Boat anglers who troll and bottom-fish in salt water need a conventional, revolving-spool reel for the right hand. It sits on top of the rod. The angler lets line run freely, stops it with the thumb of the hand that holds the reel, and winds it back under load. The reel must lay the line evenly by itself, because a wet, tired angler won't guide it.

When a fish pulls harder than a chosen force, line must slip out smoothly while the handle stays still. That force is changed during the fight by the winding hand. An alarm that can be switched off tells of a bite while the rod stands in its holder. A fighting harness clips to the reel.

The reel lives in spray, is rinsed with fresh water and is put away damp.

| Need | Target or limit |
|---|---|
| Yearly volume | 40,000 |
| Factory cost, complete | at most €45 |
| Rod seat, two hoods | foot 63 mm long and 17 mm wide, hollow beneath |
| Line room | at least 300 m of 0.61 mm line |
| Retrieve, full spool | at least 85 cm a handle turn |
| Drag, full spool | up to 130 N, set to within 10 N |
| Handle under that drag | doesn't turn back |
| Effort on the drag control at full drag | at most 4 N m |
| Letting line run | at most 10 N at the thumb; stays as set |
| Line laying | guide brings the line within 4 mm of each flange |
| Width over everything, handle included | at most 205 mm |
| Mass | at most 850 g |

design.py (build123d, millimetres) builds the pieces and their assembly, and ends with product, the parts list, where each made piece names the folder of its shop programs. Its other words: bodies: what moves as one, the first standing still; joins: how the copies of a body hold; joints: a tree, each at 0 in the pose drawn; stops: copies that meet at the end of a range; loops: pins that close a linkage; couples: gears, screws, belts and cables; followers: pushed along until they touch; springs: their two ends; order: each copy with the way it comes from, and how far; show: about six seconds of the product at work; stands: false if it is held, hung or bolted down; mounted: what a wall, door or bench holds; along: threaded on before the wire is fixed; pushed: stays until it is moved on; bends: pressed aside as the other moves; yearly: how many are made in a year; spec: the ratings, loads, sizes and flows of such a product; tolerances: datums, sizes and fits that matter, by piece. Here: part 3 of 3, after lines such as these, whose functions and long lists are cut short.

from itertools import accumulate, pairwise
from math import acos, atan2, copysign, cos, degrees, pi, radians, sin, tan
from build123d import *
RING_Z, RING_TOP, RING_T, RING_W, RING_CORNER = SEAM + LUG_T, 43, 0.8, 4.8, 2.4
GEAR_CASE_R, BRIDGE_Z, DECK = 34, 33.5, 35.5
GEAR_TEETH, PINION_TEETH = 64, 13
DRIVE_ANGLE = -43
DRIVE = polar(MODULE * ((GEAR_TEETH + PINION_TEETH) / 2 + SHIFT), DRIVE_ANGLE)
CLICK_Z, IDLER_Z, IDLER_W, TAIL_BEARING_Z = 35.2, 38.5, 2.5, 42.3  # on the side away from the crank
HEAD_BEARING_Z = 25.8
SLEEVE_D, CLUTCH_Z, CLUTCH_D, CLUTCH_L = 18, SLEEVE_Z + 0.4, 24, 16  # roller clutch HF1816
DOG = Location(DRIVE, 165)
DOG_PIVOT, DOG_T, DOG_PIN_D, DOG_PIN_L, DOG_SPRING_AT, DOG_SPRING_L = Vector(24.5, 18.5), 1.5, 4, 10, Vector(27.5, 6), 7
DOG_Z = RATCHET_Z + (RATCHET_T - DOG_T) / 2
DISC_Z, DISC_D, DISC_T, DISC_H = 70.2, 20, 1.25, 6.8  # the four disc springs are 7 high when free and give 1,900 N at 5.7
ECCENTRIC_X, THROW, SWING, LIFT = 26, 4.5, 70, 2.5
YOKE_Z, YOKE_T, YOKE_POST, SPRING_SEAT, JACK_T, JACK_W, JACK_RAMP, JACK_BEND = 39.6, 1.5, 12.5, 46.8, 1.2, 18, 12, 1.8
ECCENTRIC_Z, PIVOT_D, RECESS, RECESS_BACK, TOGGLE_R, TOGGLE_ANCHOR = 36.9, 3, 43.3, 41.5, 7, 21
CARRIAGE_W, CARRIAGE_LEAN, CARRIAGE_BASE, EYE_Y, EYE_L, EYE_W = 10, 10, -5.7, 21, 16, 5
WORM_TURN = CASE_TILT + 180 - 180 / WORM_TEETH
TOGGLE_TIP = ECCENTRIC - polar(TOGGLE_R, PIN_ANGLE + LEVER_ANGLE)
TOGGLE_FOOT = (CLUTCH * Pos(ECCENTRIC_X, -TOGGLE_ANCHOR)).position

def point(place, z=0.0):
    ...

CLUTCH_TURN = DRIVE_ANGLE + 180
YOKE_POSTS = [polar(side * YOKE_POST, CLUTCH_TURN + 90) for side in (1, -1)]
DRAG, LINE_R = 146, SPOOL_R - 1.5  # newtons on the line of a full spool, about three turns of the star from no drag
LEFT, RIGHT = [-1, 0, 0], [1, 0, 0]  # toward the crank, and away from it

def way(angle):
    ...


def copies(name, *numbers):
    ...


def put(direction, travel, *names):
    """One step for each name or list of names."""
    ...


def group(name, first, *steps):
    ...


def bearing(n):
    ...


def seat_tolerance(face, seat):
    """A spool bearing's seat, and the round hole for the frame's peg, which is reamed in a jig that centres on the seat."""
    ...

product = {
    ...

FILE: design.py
    "springs": [
        *[{"copy": f"Yoke spring-{n}", "from": ["yoke", point(p, YOKE_Z + YOKE_T)], "to": ["frame", point(p, SPRING_SEAT)]} for n, p in enumerate(YOKE_POSTS, 1)],
        {"copy": "Dog spring-1", "from": ["dog", point((DOG * Pos(DOG_SPRING_AT)).position, DOG_Z + DOG_T / 2)],
         "to": ["frame", point((DOG * Pos(DOG_SPRING_AT + Vector(DOG_SPRING_L, 0))).position, DOG_Z + DOG_T / 2)]},
        {"copy": "Toggle spring-1", "from": ["frame", point(TOGGLE_FOOT, DECK - 3)], "to": ["lever", point(TOGGLE_TIP, ECCENTRIC_Z + 0.5)]},
        {"copy": "Disc springs-1", "from": ["crank", point(DRIVE, DISC_Z)], "to": ["star", point(DRIVE, DISC_Z + DISC_H)]},
    ],

    "spec": {
        "grams": 770,
        "work": [{"drive": "lever", "by": "finger", "out": "pinion", "travel": LIFT, "newtons": 1},
                 {"drive": "crank", "by": "hand", "out": "spool", "travel": 360 * GEAR_TEETH / PINION_TEETH, "newtons": 900}],
        "loads": [{"on": "Spool-1", "newtons": DRAG, "way": way(0), "at": point((0, LINE_R))}, {"joint": "lever", "newtons": 50},
                  {"joint": "crank", "newton_metres": round(DRAG * LINE_R / 1000 * GEAR_TEETH / PINION_TEETH, 1)}],
    },
    "tolerances": {"Bridge": seat_tolerance(BRIDGE_Z, HEAD_BEARING_Z + 1), "Side plate": seat_tolerance(-RING_Z, -TAIL_BEARING_Z - 1),
                   "Clutch housing": {"features": [{"at": [0, 0, CLUTCH_Z + CLUTCH_L / 2], "size": [-0.004, 0.009]}]}},  # 24 N6, the seat for a roller clutch HF1816
    "bends": [["Click spring-1", "Click pawl-1"], ["Detent spring-1", "Click button-1"]],
    "order": [
        {"put": ["Frame-1"]}, *put(LEFT, 10, copies("Insert", 1, 2, 3, 4)), *put(RIGHT, 10, copies("Insert", 5, 6, 7, 8)),
        *put([0, 0, -1], 15, "Foot-1"), *put([0, 0, 1], 15, copies("Front rivet", 1, 2), copies("Rear rivet", 1, 2)),
        group("guide", "Carriage-1", *put(way(CARRIAGE_LEAN + 180), 12, "Line eye-1")), *put(way(0), 40, "@guide"),
        *put(RIGHT, 80, "Guard tube-1", "Guide rod-1", "Worm-1", "Worm bush-2", "Worm gear-1"), *put(LEFT, 15, "Worm bush-1"),
        *put(way(WORM_TURN - 90), 6, "Clip-1", "Clip-2"), *put(way(CARRIAGE_LEAN - 90), 13, "Follower pawl-1", "Pawl cap-1"),
        group("tail", "Side plate-1", *put(LEFT, 15, bearing(2), "Idler-1", "Post washer-1", "Post screw-1"), *put(RIGHT, 15, "Click button-1"),
              *put(way(270), 8, "Clip-3"), *put(LEFT, 10, "Detent spring-1", "Spring spacer-1", "Click pawl-1"), *put(way(270), 8, "Pawl clip-1"),
              *put(LEFT, 15, "Click spring-1", "Post washer-2", "Post screw-2")),
        *put(RIGHT, 25, "Harness lug-2", "@tail", "Plate ring-1", copies("Plate screw", 5, 6, 7, 8)),
        group("spool", "Spool-1", *put(LEFT, 80, "Spool shaft-1", bearing(1)), *put(RIGHT, 15, "Spool gear-1"), *put(way(DRIVE_ANGLE + 90), 10, "Cross pin-1")),
        *put(LEFT, 90, "@spool"),
        group("one-way", "Clutch housing-1", *put(RIGHT, 20, "Sleeve bush-1", "Roller clutch-1")), group("cover", "Gear cover-1", *put(RIGHT, 40, "@one-way", "Tension boss-1")),
        group("fork", "Pinion-1", *put(way(CLUTCH_TURN), 12, "Yoke-1")),
        group("case", "Bridge-1", *put(RIGHT, 10, ["Drive bearing inner ring-1", "Drive bearing outer ring-1"]), *put(LEFT, 20, "Pinion bush-1", "Drive shaft-1"), *put(way(0), 10, "Shaft clip-1"),
              *put(LEFT, 60, "Ratchet-1", "Dog pin-1", "Dog-1", "Dog spring-1", "Jack-1", "@fork", copies("Yoke spring", 1, 2), "Eccentric-1", "Toggle spring-1",
                   "Back washer-1", "Main gear-1", "Friction washer-1", "Keyed washer-1", "Friction washer-2", "Eared washer-1", "Friction washer-3", "Keyed washer-2",
                   "Friction washer-4", "Eared washer-2", "Friction washer-5", "Pressure plate-1", "Clutch sleeve-1", "@cover"), *put(RIGHT, 15, copies("Bridge screw", 1, 2, 3, 4))),
        *put(LEFT, 65, "Harness lug-1", "@case", "Cover ring-1", copies("Plate screw", 1, 2, 3, 4), "O-ring-1"),
        group("cap", "Tension cap-1", *put(RIGHT, 15, "Thrust pad-1")), group("lever", "Lever-1", *put(RIGHT, 10, "Lever grip-1")),
        group("star", "Star-1", *put(RIGHT, 15, "Star nut-1")), group("knob", "Knob core-1", *put(RIGHT, 60, "Knob grip-1")),  # the grip is moulded on
        group("handle", "Crank-1", *put(LEFT, 45, "Knob spindle-1", "@knob", "Knob washer-1", "Knob screw-1", "Knob cap-1")),
        *put(LEFT, 30, "@cap", "@lever", "Lever washer-1", "Lever screw-1", "Disc springs-1", "Star shim-1", "@star", "@handle", "Handle nut-1", "Lock screw-1"),
    ],
    "show": [{"move": {"crank": 1080}, "seconds": 3, "steady": True}, {"move": {"crank": -900, "drag": 1980}, "seconds": 2, "steady": True},
             {"move": {"lever": SWING}, "seconds": 0.6}, {"move": {"lever": 0}, "seconds": 0.6},
             {"move": {"star": 360}, "seconds": 0.8}],
}
